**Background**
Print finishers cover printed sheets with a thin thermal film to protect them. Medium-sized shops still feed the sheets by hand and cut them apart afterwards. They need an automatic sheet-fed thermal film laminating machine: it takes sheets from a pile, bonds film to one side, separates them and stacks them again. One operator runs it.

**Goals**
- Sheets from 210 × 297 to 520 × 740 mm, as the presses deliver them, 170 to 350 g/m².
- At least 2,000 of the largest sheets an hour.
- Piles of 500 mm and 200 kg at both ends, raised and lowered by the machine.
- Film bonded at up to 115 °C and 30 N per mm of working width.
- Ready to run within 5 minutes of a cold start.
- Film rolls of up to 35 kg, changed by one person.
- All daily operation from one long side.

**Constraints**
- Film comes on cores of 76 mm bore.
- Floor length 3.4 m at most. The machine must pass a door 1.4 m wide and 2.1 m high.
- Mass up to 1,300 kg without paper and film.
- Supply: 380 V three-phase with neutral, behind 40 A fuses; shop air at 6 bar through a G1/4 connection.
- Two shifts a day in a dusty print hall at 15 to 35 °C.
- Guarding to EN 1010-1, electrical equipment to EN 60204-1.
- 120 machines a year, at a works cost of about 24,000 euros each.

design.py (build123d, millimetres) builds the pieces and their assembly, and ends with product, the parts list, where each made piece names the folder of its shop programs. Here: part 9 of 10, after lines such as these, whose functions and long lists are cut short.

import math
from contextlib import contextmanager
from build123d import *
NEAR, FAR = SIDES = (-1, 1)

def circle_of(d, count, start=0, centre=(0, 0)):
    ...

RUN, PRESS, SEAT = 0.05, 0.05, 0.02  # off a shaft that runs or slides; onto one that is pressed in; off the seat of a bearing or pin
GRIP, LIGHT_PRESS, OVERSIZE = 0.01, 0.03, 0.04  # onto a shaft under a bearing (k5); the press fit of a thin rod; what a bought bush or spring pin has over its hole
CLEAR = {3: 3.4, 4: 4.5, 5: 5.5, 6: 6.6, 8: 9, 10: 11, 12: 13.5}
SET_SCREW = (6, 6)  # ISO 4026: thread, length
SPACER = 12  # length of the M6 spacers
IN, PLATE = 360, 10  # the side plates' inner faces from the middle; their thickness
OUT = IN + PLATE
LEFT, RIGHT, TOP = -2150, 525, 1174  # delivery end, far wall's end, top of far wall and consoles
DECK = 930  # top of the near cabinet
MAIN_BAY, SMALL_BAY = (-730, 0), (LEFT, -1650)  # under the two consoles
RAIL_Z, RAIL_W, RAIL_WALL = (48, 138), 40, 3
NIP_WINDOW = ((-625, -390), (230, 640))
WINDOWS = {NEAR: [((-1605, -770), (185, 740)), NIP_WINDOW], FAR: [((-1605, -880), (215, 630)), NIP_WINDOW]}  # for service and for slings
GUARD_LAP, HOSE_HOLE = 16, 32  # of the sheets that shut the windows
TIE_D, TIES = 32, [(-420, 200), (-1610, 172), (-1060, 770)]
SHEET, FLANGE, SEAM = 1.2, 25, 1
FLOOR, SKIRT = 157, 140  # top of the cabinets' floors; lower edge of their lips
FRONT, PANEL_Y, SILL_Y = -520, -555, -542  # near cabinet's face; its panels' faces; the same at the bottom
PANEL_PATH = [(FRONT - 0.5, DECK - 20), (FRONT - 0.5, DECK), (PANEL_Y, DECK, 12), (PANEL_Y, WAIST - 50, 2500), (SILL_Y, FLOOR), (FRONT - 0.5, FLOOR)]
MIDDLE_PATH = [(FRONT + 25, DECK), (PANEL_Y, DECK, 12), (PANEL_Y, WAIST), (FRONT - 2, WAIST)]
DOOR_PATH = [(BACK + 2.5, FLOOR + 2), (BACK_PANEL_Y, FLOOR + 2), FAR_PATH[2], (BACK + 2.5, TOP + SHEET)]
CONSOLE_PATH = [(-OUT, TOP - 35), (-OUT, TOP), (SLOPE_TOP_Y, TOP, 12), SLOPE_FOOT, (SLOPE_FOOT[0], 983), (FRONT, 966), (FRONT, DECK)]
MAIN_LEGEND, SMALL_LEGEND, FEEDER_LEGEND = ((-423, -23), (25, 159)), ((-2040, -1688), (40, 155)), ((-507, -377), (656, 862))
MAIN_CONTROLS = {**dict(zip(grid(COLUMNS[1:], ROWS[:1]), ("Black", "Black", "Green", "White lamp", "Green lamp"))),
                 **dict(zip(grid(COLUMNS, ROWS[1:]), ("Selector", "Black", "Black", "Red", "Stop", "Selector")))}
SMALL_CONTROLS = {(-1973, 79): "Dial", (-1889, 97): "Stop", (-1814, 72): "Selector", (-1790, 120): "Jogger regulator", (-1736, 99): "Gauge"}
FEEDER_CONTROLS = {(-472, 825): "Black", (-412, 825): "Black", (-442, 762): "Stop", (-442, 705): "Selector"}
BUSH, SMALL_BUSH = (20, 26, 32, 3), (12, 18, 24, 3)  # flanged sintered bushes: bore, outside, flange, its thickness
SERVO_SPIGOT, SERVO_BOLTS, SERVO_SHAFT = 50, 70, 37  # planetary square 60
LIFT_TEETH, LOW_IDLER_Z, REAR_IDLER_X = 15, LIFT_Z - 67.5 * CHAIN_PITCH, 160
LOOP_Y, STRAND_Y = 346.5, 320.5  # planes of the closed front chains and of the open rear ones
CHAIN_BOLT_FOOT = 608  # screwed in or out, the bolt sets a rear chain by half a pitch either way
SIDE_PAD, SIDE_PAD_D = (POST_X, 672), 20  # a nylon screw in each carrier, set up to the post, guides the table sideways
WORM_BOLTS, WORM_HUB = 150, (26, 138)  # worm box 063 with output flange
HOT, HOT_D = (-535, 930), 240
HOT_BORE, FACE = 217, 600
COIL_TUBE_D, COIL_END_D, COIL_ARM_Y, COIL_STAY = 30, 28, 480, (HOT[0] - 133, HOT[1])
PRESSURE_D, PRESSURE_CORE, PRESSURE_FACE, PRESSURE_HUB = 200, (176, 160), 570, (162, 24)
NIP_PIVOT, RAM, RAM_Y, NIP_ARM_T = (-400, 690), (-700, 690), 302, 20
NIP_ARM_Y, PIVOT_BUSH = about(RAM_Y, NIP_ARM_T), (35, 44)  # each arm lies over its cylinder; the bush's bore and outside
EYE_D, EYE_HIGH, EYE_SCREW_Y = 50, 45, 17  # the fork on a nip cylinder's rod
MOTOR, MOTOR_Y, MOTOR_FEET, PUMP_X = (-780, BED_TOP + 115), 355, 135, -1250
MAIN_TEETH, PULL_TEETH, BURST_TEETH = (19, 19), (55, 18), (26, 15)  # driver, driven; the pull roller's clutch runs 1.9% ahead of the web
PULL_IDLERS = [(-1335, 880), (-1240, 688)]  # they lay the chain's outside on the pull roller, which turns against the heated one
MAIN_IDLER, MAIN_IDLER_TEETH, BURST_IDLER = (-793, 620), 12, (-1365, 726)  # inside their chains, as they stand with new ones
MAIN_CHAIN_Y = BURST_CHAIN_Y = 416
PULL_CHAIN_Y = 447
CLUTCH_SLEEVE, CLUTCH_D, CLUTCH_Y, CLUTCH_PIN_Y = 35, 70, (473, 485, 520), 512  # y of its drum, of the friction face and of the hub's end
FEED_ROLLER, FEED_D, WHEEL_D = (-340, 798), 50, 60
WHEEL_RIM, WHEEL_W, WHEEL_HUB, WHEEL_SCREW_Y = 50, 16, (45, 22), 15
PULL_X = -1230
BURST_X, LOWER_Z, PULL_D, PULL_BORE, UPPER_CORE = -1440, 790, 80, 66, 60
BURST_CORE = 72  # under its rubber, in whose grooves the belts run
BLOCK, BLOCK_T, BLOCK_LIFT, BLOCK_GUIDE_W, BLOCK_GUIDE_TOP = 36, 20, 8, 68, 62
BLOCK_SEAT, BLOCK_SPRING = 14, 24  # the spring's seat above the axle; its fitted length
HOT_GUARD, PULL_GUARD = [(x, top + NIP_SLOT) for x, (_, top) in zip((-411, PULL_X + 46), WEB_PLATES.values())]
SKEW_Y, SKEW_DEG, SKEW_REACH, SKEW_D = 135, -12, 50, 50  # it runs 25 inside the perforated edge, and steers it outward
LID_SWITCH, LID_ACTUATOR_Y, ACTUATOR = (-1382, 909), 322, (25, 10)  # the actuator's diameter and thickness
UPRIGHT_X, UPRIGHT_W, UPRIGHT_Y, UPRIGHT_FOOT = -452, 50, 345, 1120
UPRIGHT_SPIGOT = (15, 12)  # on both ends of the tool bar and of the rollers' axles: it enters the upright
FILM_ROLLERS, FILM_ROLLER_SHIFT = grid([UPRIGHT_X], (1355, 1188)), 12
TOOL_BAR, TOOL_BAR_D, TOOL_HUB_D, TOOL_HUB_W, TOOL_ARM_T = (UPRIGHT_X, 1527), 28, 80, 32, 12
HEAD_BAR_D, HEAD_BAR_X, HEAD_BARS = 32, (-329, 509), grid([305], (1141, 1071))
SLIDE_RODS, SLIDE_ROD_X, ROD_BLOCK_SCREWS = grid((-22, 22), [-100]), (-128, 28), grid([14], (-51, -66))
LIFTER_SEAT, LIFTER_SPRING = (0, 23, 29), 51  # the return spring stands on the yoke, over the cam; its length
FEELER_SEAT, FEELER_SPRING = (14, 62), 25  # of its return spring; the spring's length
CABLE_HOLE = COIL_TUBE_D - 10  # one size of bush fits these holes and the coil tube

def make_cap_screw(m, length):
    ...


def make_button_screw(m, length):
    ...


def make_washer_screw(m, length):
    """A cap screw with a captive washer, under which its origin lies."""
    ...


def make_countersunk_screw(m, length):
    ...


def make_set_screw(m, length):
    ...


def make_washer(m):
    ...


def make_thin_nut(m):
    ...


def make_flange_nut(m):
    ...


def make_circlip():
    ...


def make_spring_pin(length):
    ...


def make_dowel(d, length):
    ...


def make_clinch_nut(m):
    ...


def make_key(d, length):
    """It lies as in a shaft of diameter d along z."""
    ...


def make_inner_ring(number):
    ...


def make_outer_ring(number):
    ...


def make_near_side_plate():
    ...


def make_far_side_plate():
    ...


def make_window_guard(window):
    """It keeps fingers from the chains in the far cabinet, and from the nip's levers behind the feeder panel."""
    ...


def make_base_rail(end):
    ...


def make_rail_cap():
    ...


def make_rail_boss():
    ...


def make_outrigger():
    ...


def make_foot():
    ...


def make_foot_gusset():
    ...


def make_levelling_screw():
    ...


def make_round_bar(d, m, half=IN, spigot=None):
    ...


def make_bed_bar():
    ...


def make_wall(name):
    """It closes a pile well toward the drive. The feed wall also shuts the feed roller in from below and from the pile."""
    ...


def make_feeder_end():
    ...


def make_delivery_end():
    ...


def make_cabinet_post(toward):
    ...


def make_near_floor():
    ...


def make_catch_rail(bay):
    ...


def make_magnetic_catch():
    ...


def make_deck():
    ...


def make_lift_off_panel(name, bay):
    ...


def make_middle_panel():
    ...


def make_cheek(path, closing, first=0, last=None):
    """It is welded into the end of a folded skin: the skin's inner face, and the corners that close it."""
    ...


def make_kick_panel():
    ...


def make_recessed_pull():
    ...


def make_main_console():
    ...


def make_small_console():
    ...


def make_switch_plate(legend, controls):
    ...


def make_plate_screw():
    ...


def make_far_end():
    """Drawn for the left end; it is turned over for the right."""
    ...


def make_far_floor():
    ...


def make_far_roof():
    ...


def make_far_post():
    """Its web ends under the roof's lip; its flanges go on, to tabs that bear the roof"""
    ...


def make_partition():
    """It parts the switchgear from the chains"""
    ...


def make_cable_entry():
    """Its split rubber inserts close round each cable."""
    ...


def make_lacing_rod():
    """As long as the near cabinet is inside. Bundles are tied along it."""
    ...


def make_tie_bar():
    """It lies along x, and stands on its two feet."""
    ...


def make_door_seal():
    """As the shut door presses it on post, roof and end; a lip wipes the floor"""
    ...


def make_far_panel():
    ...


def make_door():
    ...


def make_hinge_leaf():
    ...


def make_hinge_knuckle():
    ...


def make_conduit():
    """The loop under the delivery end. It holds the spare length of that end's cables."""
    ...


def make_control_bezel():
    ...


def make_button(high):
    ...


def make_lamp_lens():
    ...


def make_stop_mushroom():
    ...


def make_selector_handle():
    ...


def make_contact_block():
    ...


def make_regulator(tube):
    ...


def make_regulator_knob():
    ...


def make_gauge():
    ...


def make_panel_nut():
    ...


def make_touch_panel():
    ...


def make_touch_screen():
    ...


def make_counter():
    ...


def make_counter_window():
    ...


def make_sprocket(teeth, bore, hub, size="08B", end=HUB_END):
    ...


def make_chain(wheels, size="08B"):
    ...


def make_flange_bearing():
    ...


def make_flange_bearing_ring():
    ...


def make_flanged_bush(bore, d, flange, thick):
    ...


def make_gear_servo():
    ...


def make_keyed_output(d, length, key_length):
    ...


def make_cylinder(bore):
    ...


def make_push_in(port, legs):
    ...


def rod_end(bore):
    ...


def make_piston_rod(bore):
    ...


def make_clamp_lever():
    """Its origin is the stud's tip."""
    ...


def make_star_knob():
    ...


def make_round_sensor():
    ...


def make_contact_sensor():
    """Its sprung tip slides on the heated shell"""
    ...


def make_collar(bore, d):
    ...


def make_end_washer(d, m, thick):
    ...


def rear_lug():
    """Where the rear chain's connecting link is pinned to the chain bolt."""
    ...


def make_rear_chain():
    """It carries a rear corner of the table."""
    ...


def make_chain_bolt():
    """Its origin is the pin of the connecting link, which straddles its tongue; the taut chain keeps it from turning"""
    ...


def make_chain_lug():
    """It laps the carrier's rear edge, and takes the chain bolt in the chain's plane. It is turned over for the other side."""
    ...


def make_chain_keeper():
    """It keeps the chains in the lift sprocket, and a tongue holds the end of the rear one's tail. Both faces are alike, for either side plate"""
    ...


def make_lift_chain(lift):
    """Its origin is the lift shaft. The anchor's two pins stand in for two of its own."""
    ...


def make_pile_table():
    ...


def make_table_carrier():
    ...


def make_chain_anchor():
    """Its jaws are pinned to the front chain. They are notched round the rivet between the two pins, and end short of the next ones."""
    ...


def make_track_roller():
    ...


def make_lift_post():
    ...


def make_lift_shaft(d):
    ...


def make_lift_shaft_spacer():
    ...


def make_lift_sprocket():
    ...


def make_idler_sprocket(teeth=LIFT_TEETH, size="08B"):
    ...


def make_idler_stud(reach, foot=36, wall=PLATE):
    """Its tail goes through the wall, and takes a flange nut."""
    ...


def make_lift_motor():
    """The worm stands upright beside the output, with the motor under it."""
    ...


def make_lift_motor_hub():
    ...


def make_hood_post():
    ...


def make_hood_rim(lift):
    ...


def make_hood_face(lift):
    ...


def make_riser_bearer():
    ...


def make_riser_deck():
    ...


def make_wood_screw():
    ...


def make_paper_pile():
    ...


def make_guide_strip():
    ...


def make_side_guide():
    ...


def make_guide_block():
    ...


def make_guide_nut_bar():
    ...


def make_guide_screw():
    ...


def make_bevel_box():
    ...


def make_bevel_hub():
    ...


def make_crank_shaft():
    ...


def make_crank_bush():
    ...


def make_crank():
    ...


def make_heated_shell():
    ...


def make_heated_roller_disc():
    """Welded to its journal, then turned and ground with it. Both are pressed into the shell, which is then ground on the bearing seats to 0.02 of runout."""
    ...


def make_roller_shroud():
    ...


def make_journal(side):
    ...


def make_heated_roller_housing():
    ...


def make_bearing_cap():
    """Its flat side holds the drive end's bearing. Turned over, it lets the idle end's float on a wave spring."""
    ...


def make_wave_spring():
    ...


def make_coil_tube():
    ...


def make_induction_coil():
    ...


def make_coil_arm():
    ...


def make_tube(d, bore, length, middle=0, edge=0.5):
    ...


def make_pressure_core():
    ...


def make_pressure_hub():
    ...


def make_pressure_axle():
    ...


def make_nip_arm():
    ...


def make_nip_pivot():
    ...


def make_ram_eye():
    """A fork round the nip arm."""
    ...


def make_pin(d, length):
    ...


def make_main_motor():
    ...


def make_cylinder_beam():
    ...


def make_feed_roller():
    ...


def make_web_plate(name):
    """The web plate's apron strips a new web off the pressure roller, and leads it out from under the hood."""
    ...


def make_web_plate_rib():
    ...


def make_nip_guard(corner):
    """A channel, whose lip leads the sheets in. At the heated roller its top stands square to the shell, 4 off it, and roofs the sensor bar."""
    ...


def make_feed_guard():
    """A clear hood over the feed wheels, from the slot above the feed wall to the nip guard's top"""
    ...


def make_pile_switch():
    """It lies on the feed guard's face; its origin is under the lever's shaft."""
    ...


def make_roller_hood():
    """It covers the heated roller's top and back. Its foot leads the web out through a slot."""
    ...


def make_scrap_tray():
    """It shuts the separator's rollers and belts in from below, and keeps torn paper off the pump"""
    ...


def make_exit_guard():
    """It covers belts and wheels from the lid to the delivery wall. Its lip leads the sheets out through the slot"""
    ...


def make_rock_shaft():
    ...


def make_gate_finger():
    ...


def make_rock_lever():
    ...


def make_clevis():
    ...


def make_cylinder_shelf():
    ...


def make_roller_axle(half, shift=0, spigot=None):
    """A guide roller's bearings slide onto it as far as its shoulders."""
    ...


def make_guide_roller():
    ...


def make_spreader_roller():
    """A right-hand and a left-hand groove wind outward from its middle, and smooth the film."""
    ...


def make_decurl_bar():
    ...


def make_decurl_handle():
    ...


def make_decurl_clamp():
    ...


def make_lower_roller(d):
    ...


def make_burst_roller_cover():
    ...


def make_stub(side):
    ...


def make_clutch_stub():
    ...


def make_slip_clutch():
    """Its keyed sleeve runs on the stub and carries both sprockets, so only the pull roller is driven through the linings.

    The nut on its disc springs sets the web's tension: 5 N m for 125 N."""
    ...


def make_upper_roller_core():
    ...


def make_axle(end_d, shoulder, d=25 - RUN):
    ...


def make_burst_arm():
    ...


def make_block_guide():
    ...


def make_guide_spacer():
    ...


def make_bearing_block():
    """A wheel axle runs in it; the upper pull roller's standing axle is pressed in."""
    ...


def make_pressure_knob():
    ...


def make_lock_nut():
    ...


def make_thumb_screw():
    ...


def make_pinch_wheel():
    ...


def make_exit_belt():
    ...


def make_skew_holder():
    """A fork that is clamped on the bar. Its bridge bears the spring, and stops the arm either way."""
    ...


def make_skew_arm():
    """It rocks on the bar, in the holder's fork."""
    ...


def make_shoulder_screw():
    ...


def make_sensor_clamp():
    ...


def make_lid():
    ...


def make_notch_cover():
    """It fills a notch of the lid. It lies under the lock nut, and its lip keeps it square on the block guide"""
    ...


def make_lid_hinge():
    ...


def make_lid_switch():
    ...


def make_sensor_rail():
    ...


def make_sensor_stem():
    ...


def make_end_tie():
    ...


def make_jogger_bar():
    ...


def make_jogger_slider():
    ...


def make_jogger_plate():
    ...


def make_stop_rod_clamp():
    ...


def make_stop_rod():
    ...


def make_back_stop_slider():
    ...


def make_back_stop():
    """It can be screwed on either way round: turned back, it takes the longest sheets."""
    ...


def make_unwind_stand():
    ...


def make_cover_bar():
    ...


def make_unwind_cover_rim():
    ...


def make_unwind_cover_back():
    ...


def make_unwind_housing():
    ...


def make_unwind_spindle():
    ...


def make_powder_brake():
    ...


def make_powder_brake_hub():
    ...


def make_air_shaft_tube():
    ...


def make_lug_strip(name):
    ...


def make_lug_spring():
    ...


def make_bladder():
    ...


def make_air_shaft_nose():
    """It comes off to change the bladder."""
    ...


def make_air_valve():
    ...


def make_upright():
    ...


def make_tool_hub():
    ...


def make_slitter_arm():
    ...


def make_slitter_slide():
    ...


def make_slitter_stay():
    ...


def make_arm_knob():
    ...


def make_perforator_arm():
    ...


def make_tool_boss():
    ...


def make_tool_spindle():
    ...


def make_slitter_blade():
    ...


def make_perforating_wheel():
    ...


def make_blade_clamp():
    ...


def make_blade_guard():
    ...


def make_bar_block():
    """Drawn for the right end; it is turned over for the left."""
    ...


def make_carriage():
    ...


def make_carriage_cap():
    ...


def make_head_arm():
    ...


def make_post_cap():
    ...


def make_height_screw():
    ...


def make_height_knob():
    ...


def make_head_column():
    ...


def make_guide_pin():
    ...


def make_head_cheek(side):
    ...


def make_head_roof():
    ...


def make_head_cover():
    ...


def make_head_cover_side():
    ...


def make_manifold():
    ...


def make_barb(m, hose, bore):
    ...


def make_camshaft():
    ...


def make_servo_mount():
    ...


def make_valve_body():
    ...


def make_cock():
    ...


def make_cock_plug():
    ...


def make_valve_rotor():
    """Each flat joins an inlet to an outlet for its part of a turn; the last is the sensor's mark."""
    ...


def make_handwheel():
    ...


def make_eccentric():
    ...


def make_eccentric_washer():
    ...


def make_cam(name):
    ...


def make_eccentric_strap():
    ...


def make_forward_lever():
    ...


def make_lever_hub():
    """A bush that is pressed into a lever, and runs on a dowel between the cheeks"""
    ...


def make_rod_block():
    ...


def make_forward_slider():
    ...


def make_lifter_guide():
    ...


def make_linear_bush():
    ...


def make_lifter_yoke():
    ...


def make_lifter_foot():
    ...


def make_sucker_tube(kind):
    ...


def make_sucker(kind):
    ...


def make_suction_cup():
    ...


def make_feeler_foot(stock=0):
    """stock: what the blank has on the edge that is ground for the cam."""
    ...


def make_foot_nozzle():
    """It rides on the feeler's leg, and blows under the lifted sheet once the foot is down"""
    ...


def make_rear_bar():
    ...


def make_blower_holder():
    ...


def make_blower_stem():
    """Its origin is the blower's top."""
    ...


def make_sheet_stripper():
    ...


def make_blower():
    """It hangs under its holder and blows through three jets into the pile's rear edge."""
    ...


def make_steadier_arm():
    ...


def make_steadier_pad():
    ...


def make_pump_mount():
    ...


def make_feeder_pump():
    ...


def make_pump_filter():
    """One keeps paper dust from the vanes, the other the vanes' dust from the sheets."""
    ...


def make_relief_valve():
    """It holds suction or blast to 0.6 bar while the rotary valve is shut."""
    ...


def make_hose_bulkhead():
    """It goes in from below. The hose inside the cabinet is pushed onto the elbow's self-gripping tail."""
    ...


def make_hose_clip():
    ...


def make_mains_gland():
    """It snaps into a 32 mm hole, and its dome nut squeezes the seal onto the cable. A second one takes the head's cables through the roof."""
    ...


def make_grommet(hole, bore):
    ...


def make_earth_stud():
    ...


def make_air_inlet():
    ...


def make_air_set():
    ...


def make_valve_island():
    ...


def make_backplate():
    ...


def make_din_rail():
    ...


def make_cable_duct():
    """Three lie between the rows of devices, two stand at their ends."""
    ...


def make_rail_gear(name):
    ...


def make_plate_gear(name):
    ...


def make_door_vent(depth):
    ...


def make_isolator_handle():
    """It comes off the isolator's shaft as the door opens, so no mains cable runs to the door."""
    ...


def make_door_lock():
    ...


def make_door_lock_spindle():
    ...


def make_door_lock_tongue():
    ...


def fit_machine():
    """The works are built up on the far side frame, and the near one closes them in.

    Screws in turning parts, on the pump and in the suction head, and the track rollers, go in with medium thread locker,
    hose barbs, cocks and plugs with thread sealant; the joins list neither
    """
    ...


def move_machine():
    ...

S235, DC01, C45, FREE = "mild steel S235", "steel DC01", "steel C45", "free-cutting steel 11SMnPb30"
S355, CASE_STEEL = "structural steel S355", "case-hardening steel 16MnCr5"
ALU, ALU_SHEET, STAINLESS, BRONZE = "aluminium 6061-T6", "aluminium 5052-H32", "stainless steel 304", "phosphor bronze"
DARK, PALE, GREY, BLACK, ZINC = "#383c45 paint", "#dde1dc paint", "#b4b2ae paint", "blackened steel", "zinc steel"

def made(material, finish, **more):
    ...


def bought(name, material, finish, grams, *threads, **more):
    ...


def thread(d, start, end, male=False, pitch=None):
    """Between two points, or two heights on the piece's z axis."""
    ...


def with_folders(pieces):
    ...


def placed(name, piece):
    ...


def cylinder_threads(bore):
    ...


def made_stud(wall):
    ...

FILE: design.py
if __name__ == "__main__":
    fit_machine()
    move_machine()
    assembly = Compound(children=[
        *placed("Near side plate", make_near_side_plate()),  # Near side plate
        *placed("Far side plate", make_far_side_plate()),  # Far side plate
        *placed("Pump window guard", make_window_guard(WINDOWS[FAR][0])),  # Pump window guard
        *placed("Nip window guard", make_window_guard(NIP_WINDOW)),  # Nip window guard
        *placed("Near base rail", make_base_rail(0)),  # Near base rail
        *placed("Far base rail", make_base_rail(RIGHT)),  # Far base rail
        *placed("Rail cap", make_rail_cap()),  # Rail cap
        *placed("Rail boss", make_rail_boss()),  # Rail boss
        *placed("Outrigger", make_outrigger()),  # Outrigger
        *placed("Foot", make_foot()),  # Foot
        *placed("Foot gusset", make_foot_gusset()),  # Foot gusset
        *placed("Levelling screw", make_levelling_screw()),  # Levelling screw
        *placed("Cross tie", make_round_bar(TIE_D, 12)),  # Cross tie
        *placed("Cross bar", make_round_bar(20 - RUN, 8)),  # Cross bar
        *placed("Tool bar", make_round_bar(TOOL_BAR_D - RUN, 8, UPRIGHT_Y, UPRIGHT_SPIGOT)),  # Tool bar
        *placed("Film roller axle", make_roller_axle(UPRIGHT_Y, FILM_ROLLER_SHIFT, UPRIGHT_SPIGOT)),  # Film roller axle
        *placed("Web roller axle", make_roller_axle(IN)),  # Web roller axle
        *placed("Head bar", make_round_bar(HEAD_BAR_D - RUN, 10, (HEAD_BAR_X[1] - HEAD_BAR_X[0]) / 2)),  # Head bar
        *placed("Coil stay", make_round_bar(25, 10, (COIL_ARM_Y - OUT) / 2)),  # Coil stay
        *placed("Bed bar", make_bed_bar()),  # Bed bar
        *placed("Feed wall", make_wall("Feed wall")),  # Feed wall
        *placed("Delivery wall", make_wall("Delivery wall")),  # Delivery wall
        *placed("Feeder end", make_feeder_end()),  # Feeder end
        *placed("Delivery end", make_delivery_end()),  # Delivery end
        *placed("Left post", make_cabinet_post(1)),  # Left post
        *placed("Right post", make_cabinet_post(-1)),  # Right post
        *placed("Near floor", make_near_floor()),  # Near floor
        *placed("Feeder catch rail", make_catch_rail(MAIN_BAY)),  # Feeder catch rail
        *placed("Delivery catch rail", make_catch_rail(SMALL_BAY)),  # Delivery catch rail

        *placed("Magnetic catch", make_magnetic_catch()),  # Magnetic catch
        *placed("Deck", make_deck()),  # Deck
        *placed("Feeder panel", make_lift_off_panel("Feeder panel", MAIN_BAY)),  # Feeder panel
        *placed("Delivery panel", make_lift_off_panel("Delivery panel", SMALL_BAY)),  # Delivery panel
        *placed("Middle panel", make_middle_panel()),  # Middle panel
        *placed("Panel cheek", make_cheek(PANEL_PATH, [(FRONT - 2, FLOOR + SHEET)], last=-1)),  # Panel cheek
        *placed("Middle cheek", make_cheek(MIDDLE_PATH, [(FRONT - 2, DECK - SHEET)], first=1)),  # Middle cheek
        *placed("Far cheek", make_cheek(DOOR_PATH, [])),  # Far cheek
        *placed("Console cheek", make_cheek(CONSOLE_PATH, [(-OUT, DECK), CONSOLE_PATH[0]])),  # Console cheek
        *placed("Kick panel", make_kick_panel()),  # Kick panel
        *placed("Recessed pull", make_recessed_pull()),  # Recessed pull
        *placed("Main console", make_main_console()),  # Main console
        *placed("Small console", make_small_console()),  # Small console
        *placed("Main switch plate", make_switch_plate(MAIN_LEGEND, MAIN_CONTROLS)),  # Main switch plate
        *placed("Small switch plate", make_switch_plate(SMALL_LEGEND, SMALL_CONTROLS)),  # Small switch plate
        *placed("Feeder switch plate", make_switch_plate(FEEDER_LEGEND, FEEDER_CONTROLS)),  # Feeder switch plate
        *placed("Plate screw", make_plate_screw()),  # Plate screw
        *placed("Far end", make_far_end()),  # Far end
        *placed("Far floor", make_far_floor()),  # Far floor
        *placed("Far roof", make_far_roof()),  # Far roof
        *placed("Far post", make_far_post()),  # Far post
        *placed("Partition", make_partition()),  # Partition
        *placed("Door seal", make_door_seal()),  # Door seal
        *placed("Cable entry", make_cable_entry()),  # Cable entry
        *placed("Tie bar", make_tie_bar()),  # Tie bar
        *placed("Lacing rod", make_lacing_rod()),  # Lacing rod
        *placed("Far panel", make_far_panel()),  # Far panel
        *placed("Door", make_door()),  # Door
        *placed("Hinge leaf", make_hinge_leaf()),  # Hinge leaf
        *placed("Hinge knuckle", make_hinge_knuckle()),  # Hinge knuckle
        *placed("Conduit", make_conduit()),  # Conduit
        *placed("Control bezel", make_control_bezel()),  # Control bezel
        *placed("Black button", make_button(12.5)),  # Black button
        *placed("Green button", make_button(12.5)),  # Green button
        *placed("Red button", make_button(12.5)),  # Red button
        *placed("White lamp lens", make_lamp_lens()),  # White lamp lens
        *placed("Green lamp lens", make_lamp_lens()),  # Green lamp lens
        *placed("Dial knob", make_button(22)),  # Dial knob
        *placed("Stop mushroom", make_stop_mushroom()),  # Stop mushroom
        *placed("Selector handle", make_selector_handle()),  # Selector handle
        *placed("Contact block", make_contact_block()),  # Contact block
        *placed("Regulator", make_regulator(8)),  # Regulator
        *placed("Jogger regulator", make_regulator(4)),  # Jogger regulator
        *placed("Regulator knob", make_regulator_knob()),  # Regulator knob
        *placed("Gauge", make_gauge()),  # Gauge
        *placed("Panel nut", make_panel_nut()),  # Panel nut
        *placed("Touch panel", make_touch_panel()),  # Touch panel
        *placed("Touch screen", make_touch_screen()),  # Touch screen
        *placed("Counter", make_counter()),  # Counter
        *placed("Counter window", make_counter_window()),  # Counter window
        *placed("Flange bearing", make_flange_bearing()),  # Flange bearing
        *placed("Flange bearing ring", make_flange_bearing_ring()),  # Flange bearing ring
        *placed("Flanged bush", make_flanged_bush(*BUSH)),  # Flanged bush
        *placed("Small flanged bush", make_flanged_bush(*SMALL_BUSH)),  # Small flanged bush
        *placed("Gear servo", make_gear_servo()),  # Gear servo
        *placed("Gear servo shaft", make_keyed_output(16, SERVO_SHAFT, 22)),  # Gear servo shaft
        *placed("Main motor shaft", make_keyed_output(35, 70, 56)),  # Main motor shaft
        *placed("Nip cylinder", make_cylinder(100)),  # Nip cylinder
        *placed("Rocker cylinder", make_cylinder(40)),  # Rocker cylinder
        *placed("Jogger cylinder", make_cylinder(20)),  # Jogger cylinder
        *placed("Nip piston rod", make_piston_rod(100)),  # Nip piston rod
        *placed("Rocker piston rod", make_piston_rod(40)),  # Rocker piston rod
        *placed("Jogger piston rod", make_piston_rod(20)),  # Jogger piston rod
        *placed("Clamp lever", make_clamp_lever()),  # Clamp lever
        *placed("Star knob", make_star_knob()),  # Star knob
        *placed("Proximity switch", make_round_sensor()),  # Proximity switch
        *placed("Optical sensor", make_round_sensor()),  # Optical sensor
        *placed("Roller sensor", make_contact_sensor()),  # Roller sensor
        *placed("Bar collar", make_collar(20.1, 44)),  # Bar collar
        *placed("Head bar collar", make_collar(HEAD_BAR_D, 48)),  # Head bar collar
        *placed("Shaft washer", make_end_washer(32, 8, 3)),  # Shaft washer
        *placed("Axle washer", make_end_washer(52, 12, 8)),  # Axle washer
        *placed("Pile table", make_pile_table()),  # Pile table
        *placed("Table carrier", make_table_carrier()),  # Table carrier
        *placed("Chain anchor", make_chain_anchor()),  # Chain anchor
        *placed("Chain lug", make_chain_lug()),  # Chain lug
        *placed("Chain bolt", make_chain_bolt()),  # Chain bolt
        *placed("Chain keeper", make_chain_keeper()),  # Chain keeper
        *placed("Track roller", make_track_roller()),  # Track roller
        *placed("Side pad", make_set_screw(SIDE_PAD_D, SIDE_PAD_D)),  # Side pad
        *placed("Lift post", make_lift_post()),  # Lift post
        *placed("Feed lift shaft", make_lift_shaft(26)),  # Feed lift shaft
        *placed("Delivery lift shaft", make_lift_shaft(35)),  # Delivery lift shaft
        *placed("Lift shaft spacer", make_lift_shaft_spacer()),  # Lift shaft spacer
        *placed("Lift sprocket", make_lift_sprocket()),  # Lift sprocket
        *placed("Idler sprocket", make_idler_sprocket()),  # Idler sprocket
        *placed("Main idler sprocket", make_idler_sprocket(MAIN_IDLER_TEETH, "16B")),  # Main idler sprocket
        *placed("Low idler stud", make_idler_stud(IN - LOOP_Y, 28, RAIL_W)),  # Low idler stud
        *placed("Rear idler stud", make_idler_stud(IN - STRAND_Y)),  # Rear idler stud
        *placed("Pull idler stud", make_idler_stud(PULL_CHAIN_Y - OUT)),  # Pull idler stud
        *placed("Drive idler stud", make_idler_stud(MAIN_CHAIN_Y - OUT)),  # Drive idler stud
        *placed("Lift motor", make_lift_motor()),  # Lift motor
        *placed("Lift motor hub", make_lift_motor_hub()),  # Lift motor hub
        *placed("Feed hood rim", make_hood_rim("feed")),  # Feed hood rim
        *placed("Delivery hood rim", make_hood_rim("delivery")),  # Delivery hood rim
        *placed("Feed hood face", make_hood_face("feed")),  # Feed hood face
        *placed("Delivery hood face", make_hood_face("delivery")),  # Delivery hood face
        *placed("Hood post", make_hood_post()),  # Hood post
        *placed("Riser bearer", make_riser_bearer()),  # Riser bearer
        *placed("Riser deck", make_riser_deck()),  # Riser deck
        *placed("Wood screw", make_wood_screw()),  # Wood screw
        *placed("Paper pile", make_paper_pile()),  # Paper pile
        *placed("Guide strip", make_guide_strip()),  # Guide strip
        *placed("Side guide", make_side_guide()),  # Side guide
        *placed("Guide block", make_guide_block()),  # Guide block
        *placed("Guide nut bar", make_guide_nut_bar()),  # Guide nut bar
        *placed("Guide screw", make_guide_screw()),  # Guide screw
        *placed("Bevel box", make_bevel_box()),  # Bevel box
        *placed("Bevel hub", make_bevel_hub()),  # Bevel hub
        *placed("Crank shaft", make_crank_shaft()),  # Crank shaft
        *placed("Crank bush", make_crank_bush()),  # Crank bush
        *placed("Crank", make_crank()),  # Crank
        *placed("Heated shell", make_heated_shell()),  # Heated shell
        *placed("Heated roller disc", make_heated_roller_disc()),  # Heated roller disc
        *placed("Roller shroud", make_roller_shroud()),  # Roller shroud
        *placed("Idle journal", make_journal(NEAR)),  # Idle journal
        *placed("Drive journal", make_journal(FAR)),  # Drive journal
        *placed("Heated roller housing", make_heated_roller_housing()),  # Heated roller housing
        *placed("Bearing cap", make_bearing_cap()),  # Bearing cap
        *placed("Wave spring", make_wave_spring()),  # Wave spring
        *placed("Coil tube", make_coil_tube()),  # Coil tube
        *placed("Induction coil", make_induction_coil()),  # Induction coil
        *placed("Coil arm", make_coil_arm()),  # Coil arm
        *placed("Pressure core", make_pressure_core()),  # Pressure core
        *placed("Pressure cover", make_tube(PRESSURE_D, PRESSURE_CORE[0], PRESSURE_FACE, edge=0)),  # Pressure cover
        *placed("Upper roller cover", make_tube(PULL_D, UPPER_CORE, FACE, edge=0)),  # Upper roller cover
        *placed("Pull roller", make_lower_roller(PULL_D)),  # Pull roller
        *placed("Block spring", make_tube(16, 12, BLOCK_SPRING, BLOCK_SPRING / 2, 0)),  # Block spring
        *placed("Lifter spring", make_tube(16, 13.2, LIFTER_SPRING, LIFTER_SPRING / 2, 0)),  # Lifter spring
        *placed("Feeler spring", make_tube(13, 11, FEELER_SPRING, FEELER_SPRING / 2, 0)),  # Feeler spring
        *placed("Pressure hub", make_pressure_hub()),  # Pressure hub
        *placed("Pressure axle", make_pressure_axle()),  # Pressure axle
        *placed("Nip arm", make_nip_arm()),  # Nip arm
        *placed("Axle spacer", make_tube(50, 40, NIP_ARM_Y[0] - PRESSURE_FACE / 2)),  # Axle spacer
        *placed("Pivot bush", make_tube(PIVOT_BUSH[1] + OVERSIZE, PIVOT_BUSH[0], NIP_ARM_T)),  # Pivot bush
        *placed("Nip pivot", make_nip_pivot()),  # Nip pivot
        *placed("Ram eye", make_ram_eye()),  # Ram eye
        *placed("Ram bar", make_pin(20 - RUN, 2 * RAM_Y + EYE_D)),  # Ram bar
        *placed("Main motor", make_main_motor()),  # Main motor
        *placed("Motor sprocket", make_sprocket(MAIN_TEETH[0], 35, 70, "16B", 37)),  # Motor sprocket
        *placed("Heated roller sprocket", make_sprocket(MAIN_TEETH[1], 55, 84, "16B")),  # Heated roller sprocket
        *placed("Pull drive sprocket", make_sprocket(PULL_TEETH[0], 55, 84)),  # Pull drive sprocket
        *placed("Burst drive sprocket", make_sprocket(BURST_TEETH[0], CLUTCH_SLEEVE, 56)),  # Burst drive sprocket
        *placed("Roller sprocket", make_sprocket(BURST_TEETH[1], 20, 45)),  # Roller sprocket
        *placed("Clutch sprocket", make_sprocket(PULL_TEETH[1], CLUTCH_SLEEVE, 56)),  # Clutch sprocket
        *placed("Slip clutch", make_slip_clutch()),  # Slip clutch
        *placed("Main chain", make_chain([(*MOTOR, MAIN_TEETH[0]), (*HOT, MAIN_TEETH[1]), (*MAIN_IDLER, MAIN_IDLER_TEETH)], "16B")),  # Main chain
        *placed("Pull chain", make_chain([(*HOT, PULL_TEETH[0]), *[(*p, LIFT_TEETH) for p in PULL_IDLERS], (PULL_X, LOWER_Z, -PULL_TEETH[1])])),  # Pull chain
        *placed("Burst chain", make_chain([(PULL_X, LOWER_Z, BURST_TEETH[0]), (BURST_X, LOWER_Z, BURST_TEETH[1]), (*BURST_IDLER, LIFT_TEETH)])),  # Burst chain
        *placed("Feed lift chain", make_lift_chain("feed")),  # Feed lift chain
        *placed("Delivery lift chain", make_lift_chain("delivery")),  # Delivery lift chain
        *placed("Rear lift chain", make_rear_chain()),  # Rear lift chain
        *placed("Cylinder beam", make_cylinder_beam()),  # Cylinder beam
        *placed("Feed roller", make_feed_roller()),  # Feed roller
        *placed("Feed plate", make_web_plate("Feed plate")),  # Feed plate
        *placed("Web plate", make_web_plate("Web plate")),  # Web plate
        *placed("Web plate rib", make_web_plate_rib()),  # Web plate rib
        *placed("Nip guard", make_nip_guard(HOT_GUARD)),  # Nip guard
        *placed("Feed guard", make_feed_guard()),  # Feed guard
        *placed("Pile switch", make_pile_switch()),  # Pile switch
        *placed("Pull nip guard", make_nip_guard(PULL_GUARD)),  # Pull nip guard
        *placed("Exit guard", make_exit_guard()),  # Exit guard
        *placed("Roller hood", make_roller_hood()),  # Roller hood
        *placed("Scrap tray", make_scrap_tray()),  # Scrap tray
        *placed("Rock shaft", make_rock_shaft()),  # Rock shaft
        *placed("Gate finger", make_gate_finger()),  # Gate finger
        *placed("Rock lever", make_rock_lever()),  # Rock lever
        *placed("Clevis", make_clevis()),  # Clevis
        *placed("Cylinder shelf", make_cylinder_shelf()),  # Cylinder shelf
        *placed("Guide roller", make_guide_roller()),  # Guide roller
        *placed("Spreader roller", make_spreader_roller()),  # Spreader roller
        *placed("Decurl bar", make_decurl_bar()),  # Decurl bar
        *placed("Decurl handle", make_decurl_handle()),  # Decurl handle
        *placed("Decurl clamp", make_decurl_clamp()),  # Decurl clamp
        *placed("Burst roller", make_lower_roller(BURST_CORE)),  # Burst roller
        *placed("Burst roller cover", make_burst_roller_cover()),  # Burst roller cover
        *placed("Idle stub", make_stub(NEAR)),  # Idle stub
        *placed("Drive stub", make_stub(FAR)),  # Drive stub
        *placed("Clutch stub", make_clutch_stub()),  # Clutch stub
        *placed("Upper roller core", make_upper_roller_core()),  # Upper roller core
        *placed("Upper roller axle", make_axle(20, FACE / 2 - 7 - RUN, 24)),  # Upper roller axle
        *placed("Wheel axle", make_axle(20 - SEAT - RUN, IN - BLOCK_T - 0.3)),  # Wheel axle
        *placed("Burst arm", make_burst_arm()),  # Burst arm
        *placed("Block guide", make_block_guide()),  # Block guide
        *placed("Guide spacer", make_guide_spacer()),  # Guide spacer
        *placed("Bearing block", make_bearing_block()),  # Bearing block
        *placed("Pressure knob", make_pressure_knob()),  # Pressure knob
        *placed("Lock nut", make_lock_nut()),  # Lock nut
        *placed("Thumb screw", make_thumb_screw()),  # Thumb screw
        *placed("Feed wheel", make_pinch_wheel()),  # Feed wheel
        *placed("Wheel tyre", make_tube(WHEEL_D, WHEEL_RIM, WHEEL_W, edge=0)),  # Wheel tyre
        *placed("Exit belt", make_exit_belt()),  # Exit belt
        *placed("Skew holder", make_skew_holder()),  # Skew holder
        *placed("Skew arm", make_skew_arm()),  # Skew arm
        *placed("Skew wheel", make_tube(SKEW_D, 8.1, 12)),  # Skew wheel
        *placed("Shoulder screw", make_shoulder_screw()),  # Shoulder screw
        *placed("Sensor clamp", make_sensor_clamp()),  # Sensor clamp
        *placed("Lid", make_lid()),  # Lid
        *placed("Notch cover", make_notch_cover()),  # Notch cover
        *placed("Lid hinge", make_lid_hinge()),  # Lid hinge
        *placed("Lid switch", make_lid_switch()),  # Lid switch
        *placed("Lid actuator", make_tube(ACTUATOR[0], 5, ACTUATOR[1], ACTUATOR[1] / 2)),  # Lid actuator
        *placed("Sensor rail", make_sensor_rail()),  # Sensor rail
        *placed("Sensor stem", make_sensor_stem()),  # Sensor stem
        *placed("End tie", make_end_tie()),  # End tie
        *placed("Jogger bar", make_jogger_bar()),  # Jogger bar
        *placed("Jogger slider", make_jogger_slider()),  # Jogger slider
        *placed("Jogger plate", make_jogger_plate()),  # Jogger plate
        *placed("Stop rod clamp", make_stop_rod_clamp()),  # Stop rod clamp
        *placed("Stop rod", make_stop_rod()),  # Stop rod
        *placed("Back stop slider", make_back_stop_slider()),  # Back stop slider
        *placed("Back stop", make_back_stop()),  # Back stop
        *placed("Unwind stand", make_unwind_stand()),  # Unwind stand
        *placed("Cover bar", make_cover_bar()),  # Cover bar
        *placed("Unwind cover rim", make_unwind_cover_rim()),  # Unwind cover rim
        *placed("Unwind cover back", make_unwind_cover_back()),  # Unwind cover back
        *placed("Unwind housing", make_unwind_housing()),  # Unwind housing
        *placed("Unwind spindle", make_unwind_spindle()),  # Unwind spindle
        *placed("Powder brake", make_powder_brake()),  # Powder brake
        *placed("Powder brake hub", make_powder_brake_hub()),  # Powder brake hub
        *placed("Air shaft tube", make_air_shaft_tube()),  # Air shaft tube
        *placed("Twin lug strip", make_lug_strip("Twin lug strip")),  # Twin lug strip
        *placed("Single lug strip", make_lug_strip("Single lug strip")),  # Single lug strip
        *placed("Lug spring", make_lug_spring()),  # Lug spring
        *placed("Bladder", make_bladder()),  # Bladder
        *placed("Air shaft nose", make_air_shaft_nose()),  # Air shaft nose
        *placed("Air valve", make_air_valve()),  # Air valve
        *placed("Upright", make_upright()),  # Upright
        *placed("Tool hub", make_tool_hub()),  # Tool hub
        *placed("Slitter arm", make_slitter_arm()),  # Slitter arm
        *placed("Slitter slide", make_slitter_slide()),  # Slitter slide
        *placed("Slitter stay", make_slitter_stay()),  # Slitter stay
        *placed("Arm knob", make_arm_knob()),  # Arm knob
        *placed("Perforator arm", make_perforator_arm()),  # Perforator arm
        *placed("Tool boss", make_tool_boss()),  # Tool boss
        *placed("Tool spindle", make_tool_spindle()),  # Tool spindle
        *placed("Slitter blade", make_slitter_blade()),  # Slitter blade
        *placed("Perforating wheel", make_perforating_wheel()),  # Perforating wheel
        *placed("Blade clamp", make_blade_clamp()),  # Blade clamp
        *placed("Blade guard", make_blade_guard()),  # Blade guard
        *placed("Bar block", make_bar_block()),  # Bar block
        *placed("Carriage", make_carriage()),  # Carriage
        *placed("Carriage cap", make_carriage_cap()),  # Carriage cap
        *placed("Head arm", make_head_arm()),  # Head arm
        *placed("Post cap", make_post_cap()),  # Post cap
        *placed("Height screw", make_height_screw()),  # Height screw
        *placed("Height knob", make_height_knob()),  # Height knob
        *placed("Head column", make_head_column()),  # Head column
        *placed("Guide pin", make_guide_pin()),  # Guide pin
        *placed("Valve cheek", make_head_cheek(NEAR)),  # Valve cheek
        *placed("Servo cheek", make_head_cheek(FAR)),  # Servo cheek
        *placed("Head roof", make_head_roof()),  # Head roof
        *placed("Head cover", make_head_cover()),  # Head cover
        *placed("Head cover side", make_head_cover_side()),  # Head cover side
        *placed("Manifold", make_manifold()),  # Manifold
        *placed("Hose barb", make_barb(8, 7, 5)),  # Hose barb
        *placed("Large hose barb", make_barb(16, 18, 12)),  # Large hose barb
        *placed("Camshaft", make_camshaft()),  # Camshaft
        *placed("Servo mount", make_servo_mount()),  # Servo mount
        *placed("Valve body", make_valve_body()),  # Valve body
        *placed("Cock", make_cock()),  # Cock
        *placed("Cock plug", make_cock_plug()),  # Cock plug
        *placed("Valve rotor", make_valve_rotor()),  # Valve rotor
        *placed("Handwheel", make_handwheel()),  # Handwheel
        *placed("Eccentric", make_eccentric()),  # Eccentric
        *placed("Eccentric washer", make_eccentric_washer()),  # Eccentric washer
        *placed("Feeler cam", make_cam("Feeler cam")),  # Feeler cam
        *placed("Lifter cam", make_cam("Lifter cam")),  # Lifter cam
        *placed("Eccentric strap", make_eccentric_strap()),  # Eccentric strap
        *placed("Forward lever", make_forward_lever()),  # Forward lever
        *placed("Lever hub", make_lever_hub()),  # Lever hub
        *placed("Slide rod", make_pin(10, SLIDE_ROD_X[1] - SLIDE_ROD_X[0])),  # Slide rod
        *placed("Rod block", make_rod_block()),  # Rod block
        *placed("Forward slider", make_forward_slider()),  # Forward slider
        *placed("Lifter guide", make_lifter_guide()),  # Lifter guide
        *placed("Linear bush", make_linear_bush()),  # Linear bush
        *placed("Lifter yoke", make_lifter_yoke()),  # Lifter yoke
        *placed("Lifter foot", make_lifter_foot()),  # Lifter foot
        *placed("Forward sucker tube", make_sucker_tube("forward")),  # Forward sucker tube
        *placed("Lifter sucker tube", make_sucker_tube("lifter")),  # Lifter sucker tube
        *placed("Forward sucker", make_sucker("forward")),  # Forward sucker
        *placed("Lifter sucker", make_sucker("lifter")),  # Lifter sucker
        *placed("Suction cup", make_suction_cup()),  # Suction cup
        *placed("Feeler foot", make_feeler_foot()),  # Feeler foot
        *placed("Foot nozzle", make_foot_nozzle()),  # Foot nozzle
        *placed("Rear bar", make_rear_bar()),  # Rear bar
        *placed("Blower holder", make_blower_holder()),  # Blower holder
        *placed("Blower stem", make_blower_stem()),  # Blower stem
        *placed("Sheet stripper", make_sheet_stripper()),  # Sheet stripper
        *placed("Blower", make_blower()),  # Blower
        *placed("Steadier arm", make_steadier_arm()),  # Steadier arm
        *placed("Steadier pad", make_steadier_pad()),  # Steadier pad
        *placed("Pump mount", make_pump_mount()),  # Pump mount
        *placed("Feeder pump", make_feeder_pump()),  # Feeder pump
        *placed("Pump filter", make_pump_filter()),  # Pump filter
        *placed("Relief valve", make_relief_valve()),  # Relief valve
        *placed("Hose bulkhead", make_hose_bulkhead()),  # Hose bulkhead
        *placed("Hose clip", make_hose_clip()),  # Hose clip
        *placed("Mains gland", make_mains_gland()),  # Mains gland
        *placed("Grommet", make_grommet(HOSE_HOLE, 25)),  # Grommet
        *placed("Cable bush", make_tube(CABLE_HOLE + 0.1, 13, PLATE)),  # Cable bush
        *placed("Earth stud", make_earth_stud()),  # Earth stud
        *placed("Air inlet", make_air_inlet()),  # Air inlet
        *placed("Air set", make_air_set()),  # Air set
        *placed("Valve island", make_valve_island()),  # Valve island
        *placed("Air elbow 8", make_push_in("G1/8", [1])),  # Air elbow 8
        *placed("Air tee 8", make_push_in("G1/8", SIDES)),  # Air tee 8
        *placed("Air elbow 4", make_push_in("M5", [1])),  # Air elbow 4
        *placed("Air tee 4", make_push_in("M5", SIDES)),  # Air tee 4
        *placed("Backplate", make_backplate()),  # Backplate
        *placed("Spacer", make_tube(14, CLEAR[6], SPACER, SPACER / 2)),  # Spacer
        *placed("DIN rail", make_din_rail()),  # DIN rail
        *placed("Cable duct", make_cable_duct()),  # Cable duct
        *placed("Circuit breaker", make_rail_gear("Circuit breaker")),  # Circuit breaker
        *placed("Power supply", make_rail_gear("Power supply")),  # Power supply
        *placed("Safety relay", make_rail_gear("Safety relay")),  # Safety relay
        *placed("Contactor", make_rail_gear("Contactor")),  # Contactor
        *placed("Controller", make_rail_gear("Controller")),  # Controller
        *placed("Brake amplifier", make_rail_gear("Brake amplifier")),  # Brake amplifier
        *placed("Terminal strip", make_rail_gear("Terminal strip")),  # Terminal strip
        *placed("Inverter", make_plate_gear("Inverter")),  # Inverter
        *placed("Servo drive", make_plate_gear("Servo drive")),  # Servo drive
        *placed("Induction generator", make_plate_gear("Induction generator")),  # Induction generator
        *placed("Filter fan", make_door_vent(62)),  # Filter fan

        *placed("Isolator handle", make_isolator_handle()),  # Isolator handle
        *placed("Isolator", make_rail_gear("Isolator")),  # Isolator
        *placed("Door lock", make_door_lock()),  # Door lock
        *placed("Door lock spindle", make_door_lock_spindle()),  # Door lock spindle
        *placed("Door lock tongue", make_door_lock_tongue()),  # Door lock tongue
        *placed("Bearing 608 inner ring", make_inner_ring("608")),  # Bearing 608 inner ring
        *placed("Bearing 608 outer ring", make_outer_ring("608")),  # Bearing 608 outer ring
        *placed("Bearing 6002 inner ring", make_inner_ring("6002")),  # Bearing 6002 inner ring
        *placed("Bearing 6002 outer ring", make_outer_ring("6002")),  # Bearing 6002 outer ring
        *placed("Bearing 6208 inner ring", make_inner_ring("6208")),  # Bearing 6208 inner ring
        *placed("Bearing 6208 outer ring", make_outer_ring("6208")),  # Bearing 6208 outer ring
        *placed("Bearing 6212 inner ring", make_inner_ring("6212")),  # Bearing 6212 inner ring
        *placed("Bearing 6212 outer ring", make_outer_ring("6212")),  # Bearing 6212 outer ring
        *placed("Bearing 6804 inner ring", make_inner_ring("6804")),  # Bearing 6804 inner ring
        *placed("Bearing 6804 outer ring", make_outer_ring("6804")),  # Bearing 6804 outer ring
        *placed("Button screw M5x10", make_button_screw(5, 10)),  # Button screw M5x10
        *placed("Button screw M5x16", make_button_screw(5, 16)),  # Button screw M5x16
        *placed("Button screw M6x10", make_button_screw(6, 10)),  # Button screw M6x10
        *placed("Button screw M8x16", make_button_screw(8, 16)),  # Button screw M8x16
        *placed("Cap screw M5x25", make_cap_screw(5, 25)),  # Cap screw M5x25
        *placed("Cap screw M6x16", make_cap_screw(6, 16)),  # Cap screw M6x16
        *placed("Cap screw M6x25", make_cap_screw(6, 25)),  # Cap screw M6x25
        *placed("Cap screw M6x45", make_cap_screw(6, 45)),  # Cap screw M6x45
        *placed("Cap screw M8x25", make_cap_screw(8, 25)),  # Cap screw M8x25
        *placed("Washer screw M8x20", make_washer_screw(8, 20)),  # Washer screw M8x20
        *placed("Cap screw M10x20", make_cap_screw(10, 20)),  # Cap screw M10x20
        *placed("Cap screw M10x25", make_cap_screw(10, 25)),  # Cap screw M10x25
        *placed("Cap screw M12x30", make_cap_screw(12, 30)),  # Cap screw M12x30
        *placed("Clinch nut M5", make_clinch_nut(5)),  # Clinch nut M5
        *placed("Countersunk screw M5x20", make_countersunk_screw(5, 20)),  # Countersunk screw M5x20
        *placed("Countersunk screw M6x20", make_countersunk_screw(6, 20)),  # Countersunk screw M6x20
        *placed("Countersunk screw M10x25", make_countersunk_screw(10, 25)),  # Countersunk screw M10x25
        *placed("Dowel 6x32", make_dowel(6, 32)),  # Dowel 6x32
        *placed("Dowel 8x24", make_dowel(8, 24)),  # Dowel 8x24
        *placed("Dowel 10x90", make_dowel(10, 90)),  # Dowel 10x90
        *placed("Circlip 60", make_circlip()),  # Circlip 60
        *placed("Flange nut M12", make_flange_nut(12)),  # Flange nut M12
        *placed("Thin nut M12x1", make_thin_nut(12)),  # Thin nut M12x1
        *placed("Thin nut M20", make_thin_nut(20)),  # Thin nut M20
        *placed("Spring pin", make_spring_pin(24)),  # Spring pin
        *placed("Key 5x5x28", make_key(16, 28)),  # Key 5x5x28
        *placed("Key 6x6x25", make_key(20, 25)),  # Key 6x6x25
        *placed("Key 8x7x28", make_key(25, 28)),  # Key 8x7x28
        *placed("Key 8x7x80", make_key(25, 80)),  # Key 8x7x80
        *placed("Key 16x10x63", make_key(55, 63)),  # Key 16x10x63
        *placed("Set screw M6x6", make_set_screw(*SET_SCREW)),  # Set screw M6x6
        *placed("Washer M8", make_washer(8)),  # Washer M8
    ])
    product = {
        "name": "Automatic thermal film laminator 540",
        "yearly": 120,
        "pieces": with_folders({
            "Near side plate": made(S235, DARK),
            "Far side plate": made(S235, DARK),
            "Pump window guard": made(DC01, DARK),
            "Nip window guard": made(DC01, DARK),
            "Near base rail": made(S235, DARK),
            "Far base rail": made(S235, DARK),
            "Rail cap": made(S235, DARK),
            "Rail boss": made(S235, DARK),
            "Outrigger": made(S235, DARK),
            "Foot": made(S235, DARK),
            "Foot gusset": made(S235, DARK),
            "Levelling screw": {"bought": "ISO4017 M20x200", "finish": BLACK},
            "Cross tie": made(ALU, DARK),
            "Cross bar": made(C45, "chrome"),
            "Tool bar": made(C45, "chrome"),
            "Film roller axle": made(C45, "chrome"),
            "Web roller axle": made(C45, "chrome"),
            "Head bar": made(C45, "chrome"),
            "Coil stay": made(FREE, ZINC),
            "Bed bar": made(S235, DARK),
            "Feed wall": made(ALU_SHEET, DARK),
            "Delivery wall": made(ALU_SHEET, DARK),
            "Feeder end": made(DC01, DARK),
            "Delivery end": made(DC01, DARK),
            "Left post": made(DC01, DARK),
            "Right post": made(DC01, DARK),
            "Near floor": made(DC01, DARK),
            "Feeder catch rail": made(DC01, DARK),
            "Delivery catch rail": made(DC01, DARK),
            "Magnetic catch": bought("snap-in magnetic catch for a 16 mm hole, 60 N", "PA6", "black plastic", 10),
            "Deck": made(DC01, DARK),
            "Feeder panel": made(DC01, PALE),
            "Delivery panel": made(DC01, PALE),
            "Middle panel": made(DC01, PALE),
            "Panel cheek": made(DC01, PALE),
            "Middle cheek": made(DC01, PALE),
            "Far cheek": made(DC01, PALE),
            "Console cheek": made(DC01, DARK),
            "Kick panel": made(DC01, DARK),
            "Recessed pull": bought("snap-in recessed pull 110 x 42", "ABS", "#d2d4d2 plastic", 22),
            "Main console": made(DC01, DARK),
            "Small console": made(DC01, DARK),
            "Main switch plate": made(ALU_SHEET, "#5d5a62 paint"),
            "Small switch plate": made(ALU_SHEET, "#77757e paint"),
            "Feeder switch plate": made(ALU_SHEET, "#2c2a2d paint"),
            "Plate screw": {"bought": "TAPPING 3.5x9.5", "finish": ZINC},
            "Far end": made(DC01, DARK),
            "Far floor": made(DC01, DARK),
            "Far roof": made(DC01, DARK),
            "Far post": made(DC01, DARK),
            "Partition": made(DC01, DARK),
            "Door seal": bought("self-adhesive sponge seal 12 x 32, 3 m", "rubber EPDM", "black rubber", 170),
            "Cable entry": bought("snap-in split cable entry frame IP54 with strain-relief and blind inserts, cut-out 112 x 36", "PA6", "grey plastic", 70),
            "Tie bar": made(S235, DARK),
            "Lacing rod": made(S235, DARK),
            "Far panel": made(DC01, PALE),
            "Door": made(DC01, PALE),
            "Hinge leaf": bought("concealed weld-on pin hinge 8 mm", S235, DARK, 45),
            "Hinge knuckle": bought("concealed weld-on pin hinge 8 mm", S235, PALE, 30),
            "Conduit": bought("corrugated conduit 36 mm with two snap-in ends", "PA6", "black plastic", 110),
            "Control bezel": bought("22 mm control device head, metal bezel", "zinc", "chrome", 22, thread(22, -1, -14, True)),
            "Black button": bought("22 mm control device head, metal bezel", "PC", "black plastic", 3),
            "Green button": bought("22 mm control device head, metal bezel", "PC", "#19a67c plastic", 3),
            "Red button": bought("22 mm control device head, metal bezel", "PC", "#e0444a plastic", 3),
            "White lamp lens": bought("22 mm control device head, metal bezel", "PC", "white plastic", 4),
            "Green lamp lens": bought("22 mm control device head, metal bezel", "PC", "#0a9a6e plastic", 4),
            "Dial knob": bought("22 mm control device head, metal bezel", "PC", "dark grey plastic", 6),
            "Stop mushroom": bought("22 mm control device head, metal bezel", "PA6", "#e5483f plastic", 14),
            "Selector handle": bought("22 mm control device head, metal bezel", "PA6", "black plastic", 7),
            "Contact block": bought("fixing collar with contact or lamp blocks for 22 mm heads, 24 V 3 A", "PA6", "grey plastic", 28, thread(22, 0, -11.5)),
            "Regulator": bought("panel air regulator with return flow and self-sealing gauge port, 0.5 to 8 bar, push-in 8", "aluminium", "aluminium", 140, thread(22, 1, 12, True)),
            "Jogger regulator": bought("panel air regulator with return flow, 0.5 to 8 bar, push-in 4", "aluminium", "aluminium", 140, thread(22, 1, 12, True)),
            "Regulator knob": bought("panel nut and knob of an air regulator", "acetal (POM)", "#4a4a4c plastic", 18, thread(22, 0, 9.5)),
            "Gauge": bought("panel pressure gauge 40, 0 to 10 bar", "steel", "chrome", 60, thread(22, -1, -14, True)),
            "Panel nut": bought("panel nut M22 x 1.5", "brass", "nickel", 9, thread(22, 0, 5)),
            "Touch panel": bought("touch panel 7 inch, cut-out 188 x 128, 24 V 6 W", "PC-ABS V0", "#8f909c plastic", 750),
            "Touch screen": bought("touch panel 7 inch, cut-out 188 x 128, 24 V 6 W", "glass", "#cfd3e4 plastic", 50),
            "Counter": bought("panel sheet counter 48 x 48, 24 V 2 W", "ABS", "#6e6a6e plastic", 90),
            "Counter window": bought("panel sheet counter 48 x 48, 24 V 2 W", "acrylic", "white plastic", 1),
            "Flange bearing": bought("two-bolt flange bearing unit, size 204, shaft 20", "cast iron", "green paint", 388),
            "Flange bearing ring": bought("two-bolt flange bearing unit, size 204, shaft 20", "bearing steel 100Cr6", "bright steel", 72, thread(6, (0, 10, 29.5), (0, 14.1, 29.5))),
            "Flanged bush": bought("flanged sintered bush 20 x 26 x 13", "sintered bronze", "bronze", 30),
            "Small flanged bush": bought("flanged sintered bush 12 x 18 x 13", "sintered bronze", "bronze", 16),
            "Gear servo": bought("AC servo motor 0.4 kW, 230 V, with planetary gearbox 60, ratio 10", "aluminium and steel", "black paint", 2400),
            "Gear servo shaft": bought("AC servo motor 0.4 kW, 230 V, with planetary gearbox 60, ratio 10", "alloy steel 42CrMo4", "steel", 110),
            "Main motor shaft": bought("foot-mounted helical geared motor, 400 V 1.5 kW, 40 rpm, with 1024-line encoder", C45, "steel", 790),
            "Nip cylinder": bought("short air cylinder ISO 21287, bore 100, stroke 50", "aluminium", "aluminium", 2440, *cylinder_threads(100)),
            "Rocker cylinder": bought("short air cylinder ISO 21287, bore 40, stroke 10", "aluminium", "aluminium", 345, *cylinder_threads(40)),
            "Jogger cylinder": bought("short air cylinder ISO 21287, bore 20, stroke 10", "aluminium", "aluminium", 130, *cylinder_threads(20)),
            "Nip piston rod": bought("short air cylinder ISO 21287, bore 100, stroke 50", "stainless steel", "stainless steel", 384, thread(12, rod_end(100), rod_end(100) - 24)),
            "Rocker piston rod": bought("short air cylinder ISO 21287, bore 40, stroke 10", "stainless steel", "stainless steel", 55, thread(8, rod_end(40), rod_end(40) - 16)),
            "Jogger piston rod": bought("short air cylinder ISO 21287, bore 20, stroke 10", "stainless steel", "stainless steel", 23, thread(6, rod_end(20), rod_end(20) - 12)),
            "Clamp lever": bought("adjustable clamping lever M8 x 28, lever 63 mm", "zinc", "black paint", 80, thread(8, 0, 28, True)),
            "Star knob": bought("star knob 25 with stud M6 x 16", "PA6", "black plastic", 12, thread(6, 0, 16, True)),
            "Proximity switch": bought("inductive sensor M12, 4 mm, PNP 24 V, with make and break outputs", "brass", "nickel", 30, thread(12, 0, 36, True, 1)),
            "Optical sensor": bought("photoelectric sensor M12 with background suppression, set 20 to 200 mm, PNP 24 V", "brass", "#1d5c48 plastic", 30, thread(12, 0, 36, True, 1)),
            "Roller sensor": bought("sliding-contact roller probe M12 with a sprung tip: type K thermocouple and limit thermostat, opens at 150 C, manual reset", "stainless steel", "stainless steel", 40, thread(12, 0, 36, True, 1)),
            "Bar collar": made(ALU, "aluminium"),
            "Head bar collar": made(FREE, ZINC),
            "Shaft washer": made(S235, ZINC),
            "Axle washer": made(S235, ZINC),
            "Pile table": made(S355, DARK),
            "Table carrier": made(S355, DARK),
            "Chain anchor": made(S235, BLACK),
            "Chain lug": made(S355, DARK),
            "Chain bolt": bought("chain anchor bolt M8, class 8.8, with connecting link 08B-1", "steel", BLACK, 40, thread(8, CHAIN_BOLT_FOOT - rear_lug()[1], -10, True)),
            "Chain keeper": made(S355, BLACK),
            "Track roller": bought("stud track roller 22 x 12 with hexagon socket, stud ordered short, M10 x 8", "bearing steel 100Cr6", "steel", 45, thread(10, 0, -8, True)),
            "Side pad": bought("nylon set screw with flat point, as DIN 913, M20 x 20", "PA6", "black plastic", 6, thread(SIDE_PAD_D, 0, -SIDE_PAD_D, True)),
            "Lift post": made(S235, "#6d7074 paint"),
            "Feed lift shaft": made(C45, BLACK),
            "Delivery lift shaft": made(C45, "chrome"),
            "Lift shaft spacer": made(FREE, BLACK),
            "Lift sprocket": bought("double simplex sprocket 08B-1, 15 teeth, bore 25, keyed", C45, BLACK, 330, thread(6, (0, 12.5, -13), (0, 22.5, -13))),
            "Idler sprocket": bought("bushed idler sprocket 08B-1, 15 teeth, bore 16", C45, BLACK, 220),
            "Main idler sprocket": bought("bushed idler sprocket 16B-1, 12 teeth, bore 16", C45, BLACK, 830),
            "Low idler stud": made_stud(RAIL_W),
            "Rear idler stud": made_stud(PLATE),
            "Pull idler stud": made_stud(PLATE),
            "Drive idler stud": made_stud(PLATE),
            "Lift motor": bought("worm gear motor 063 with output flange, ratio 100, 0.37 kW brake motor with thermal contact, 400 V", "aluminium and steel", "blue paint", 13500, *[thread(10, (*p, 0), (*p, 14)) for p in circle_of(WORM_BOLTS, 4, 45)]),
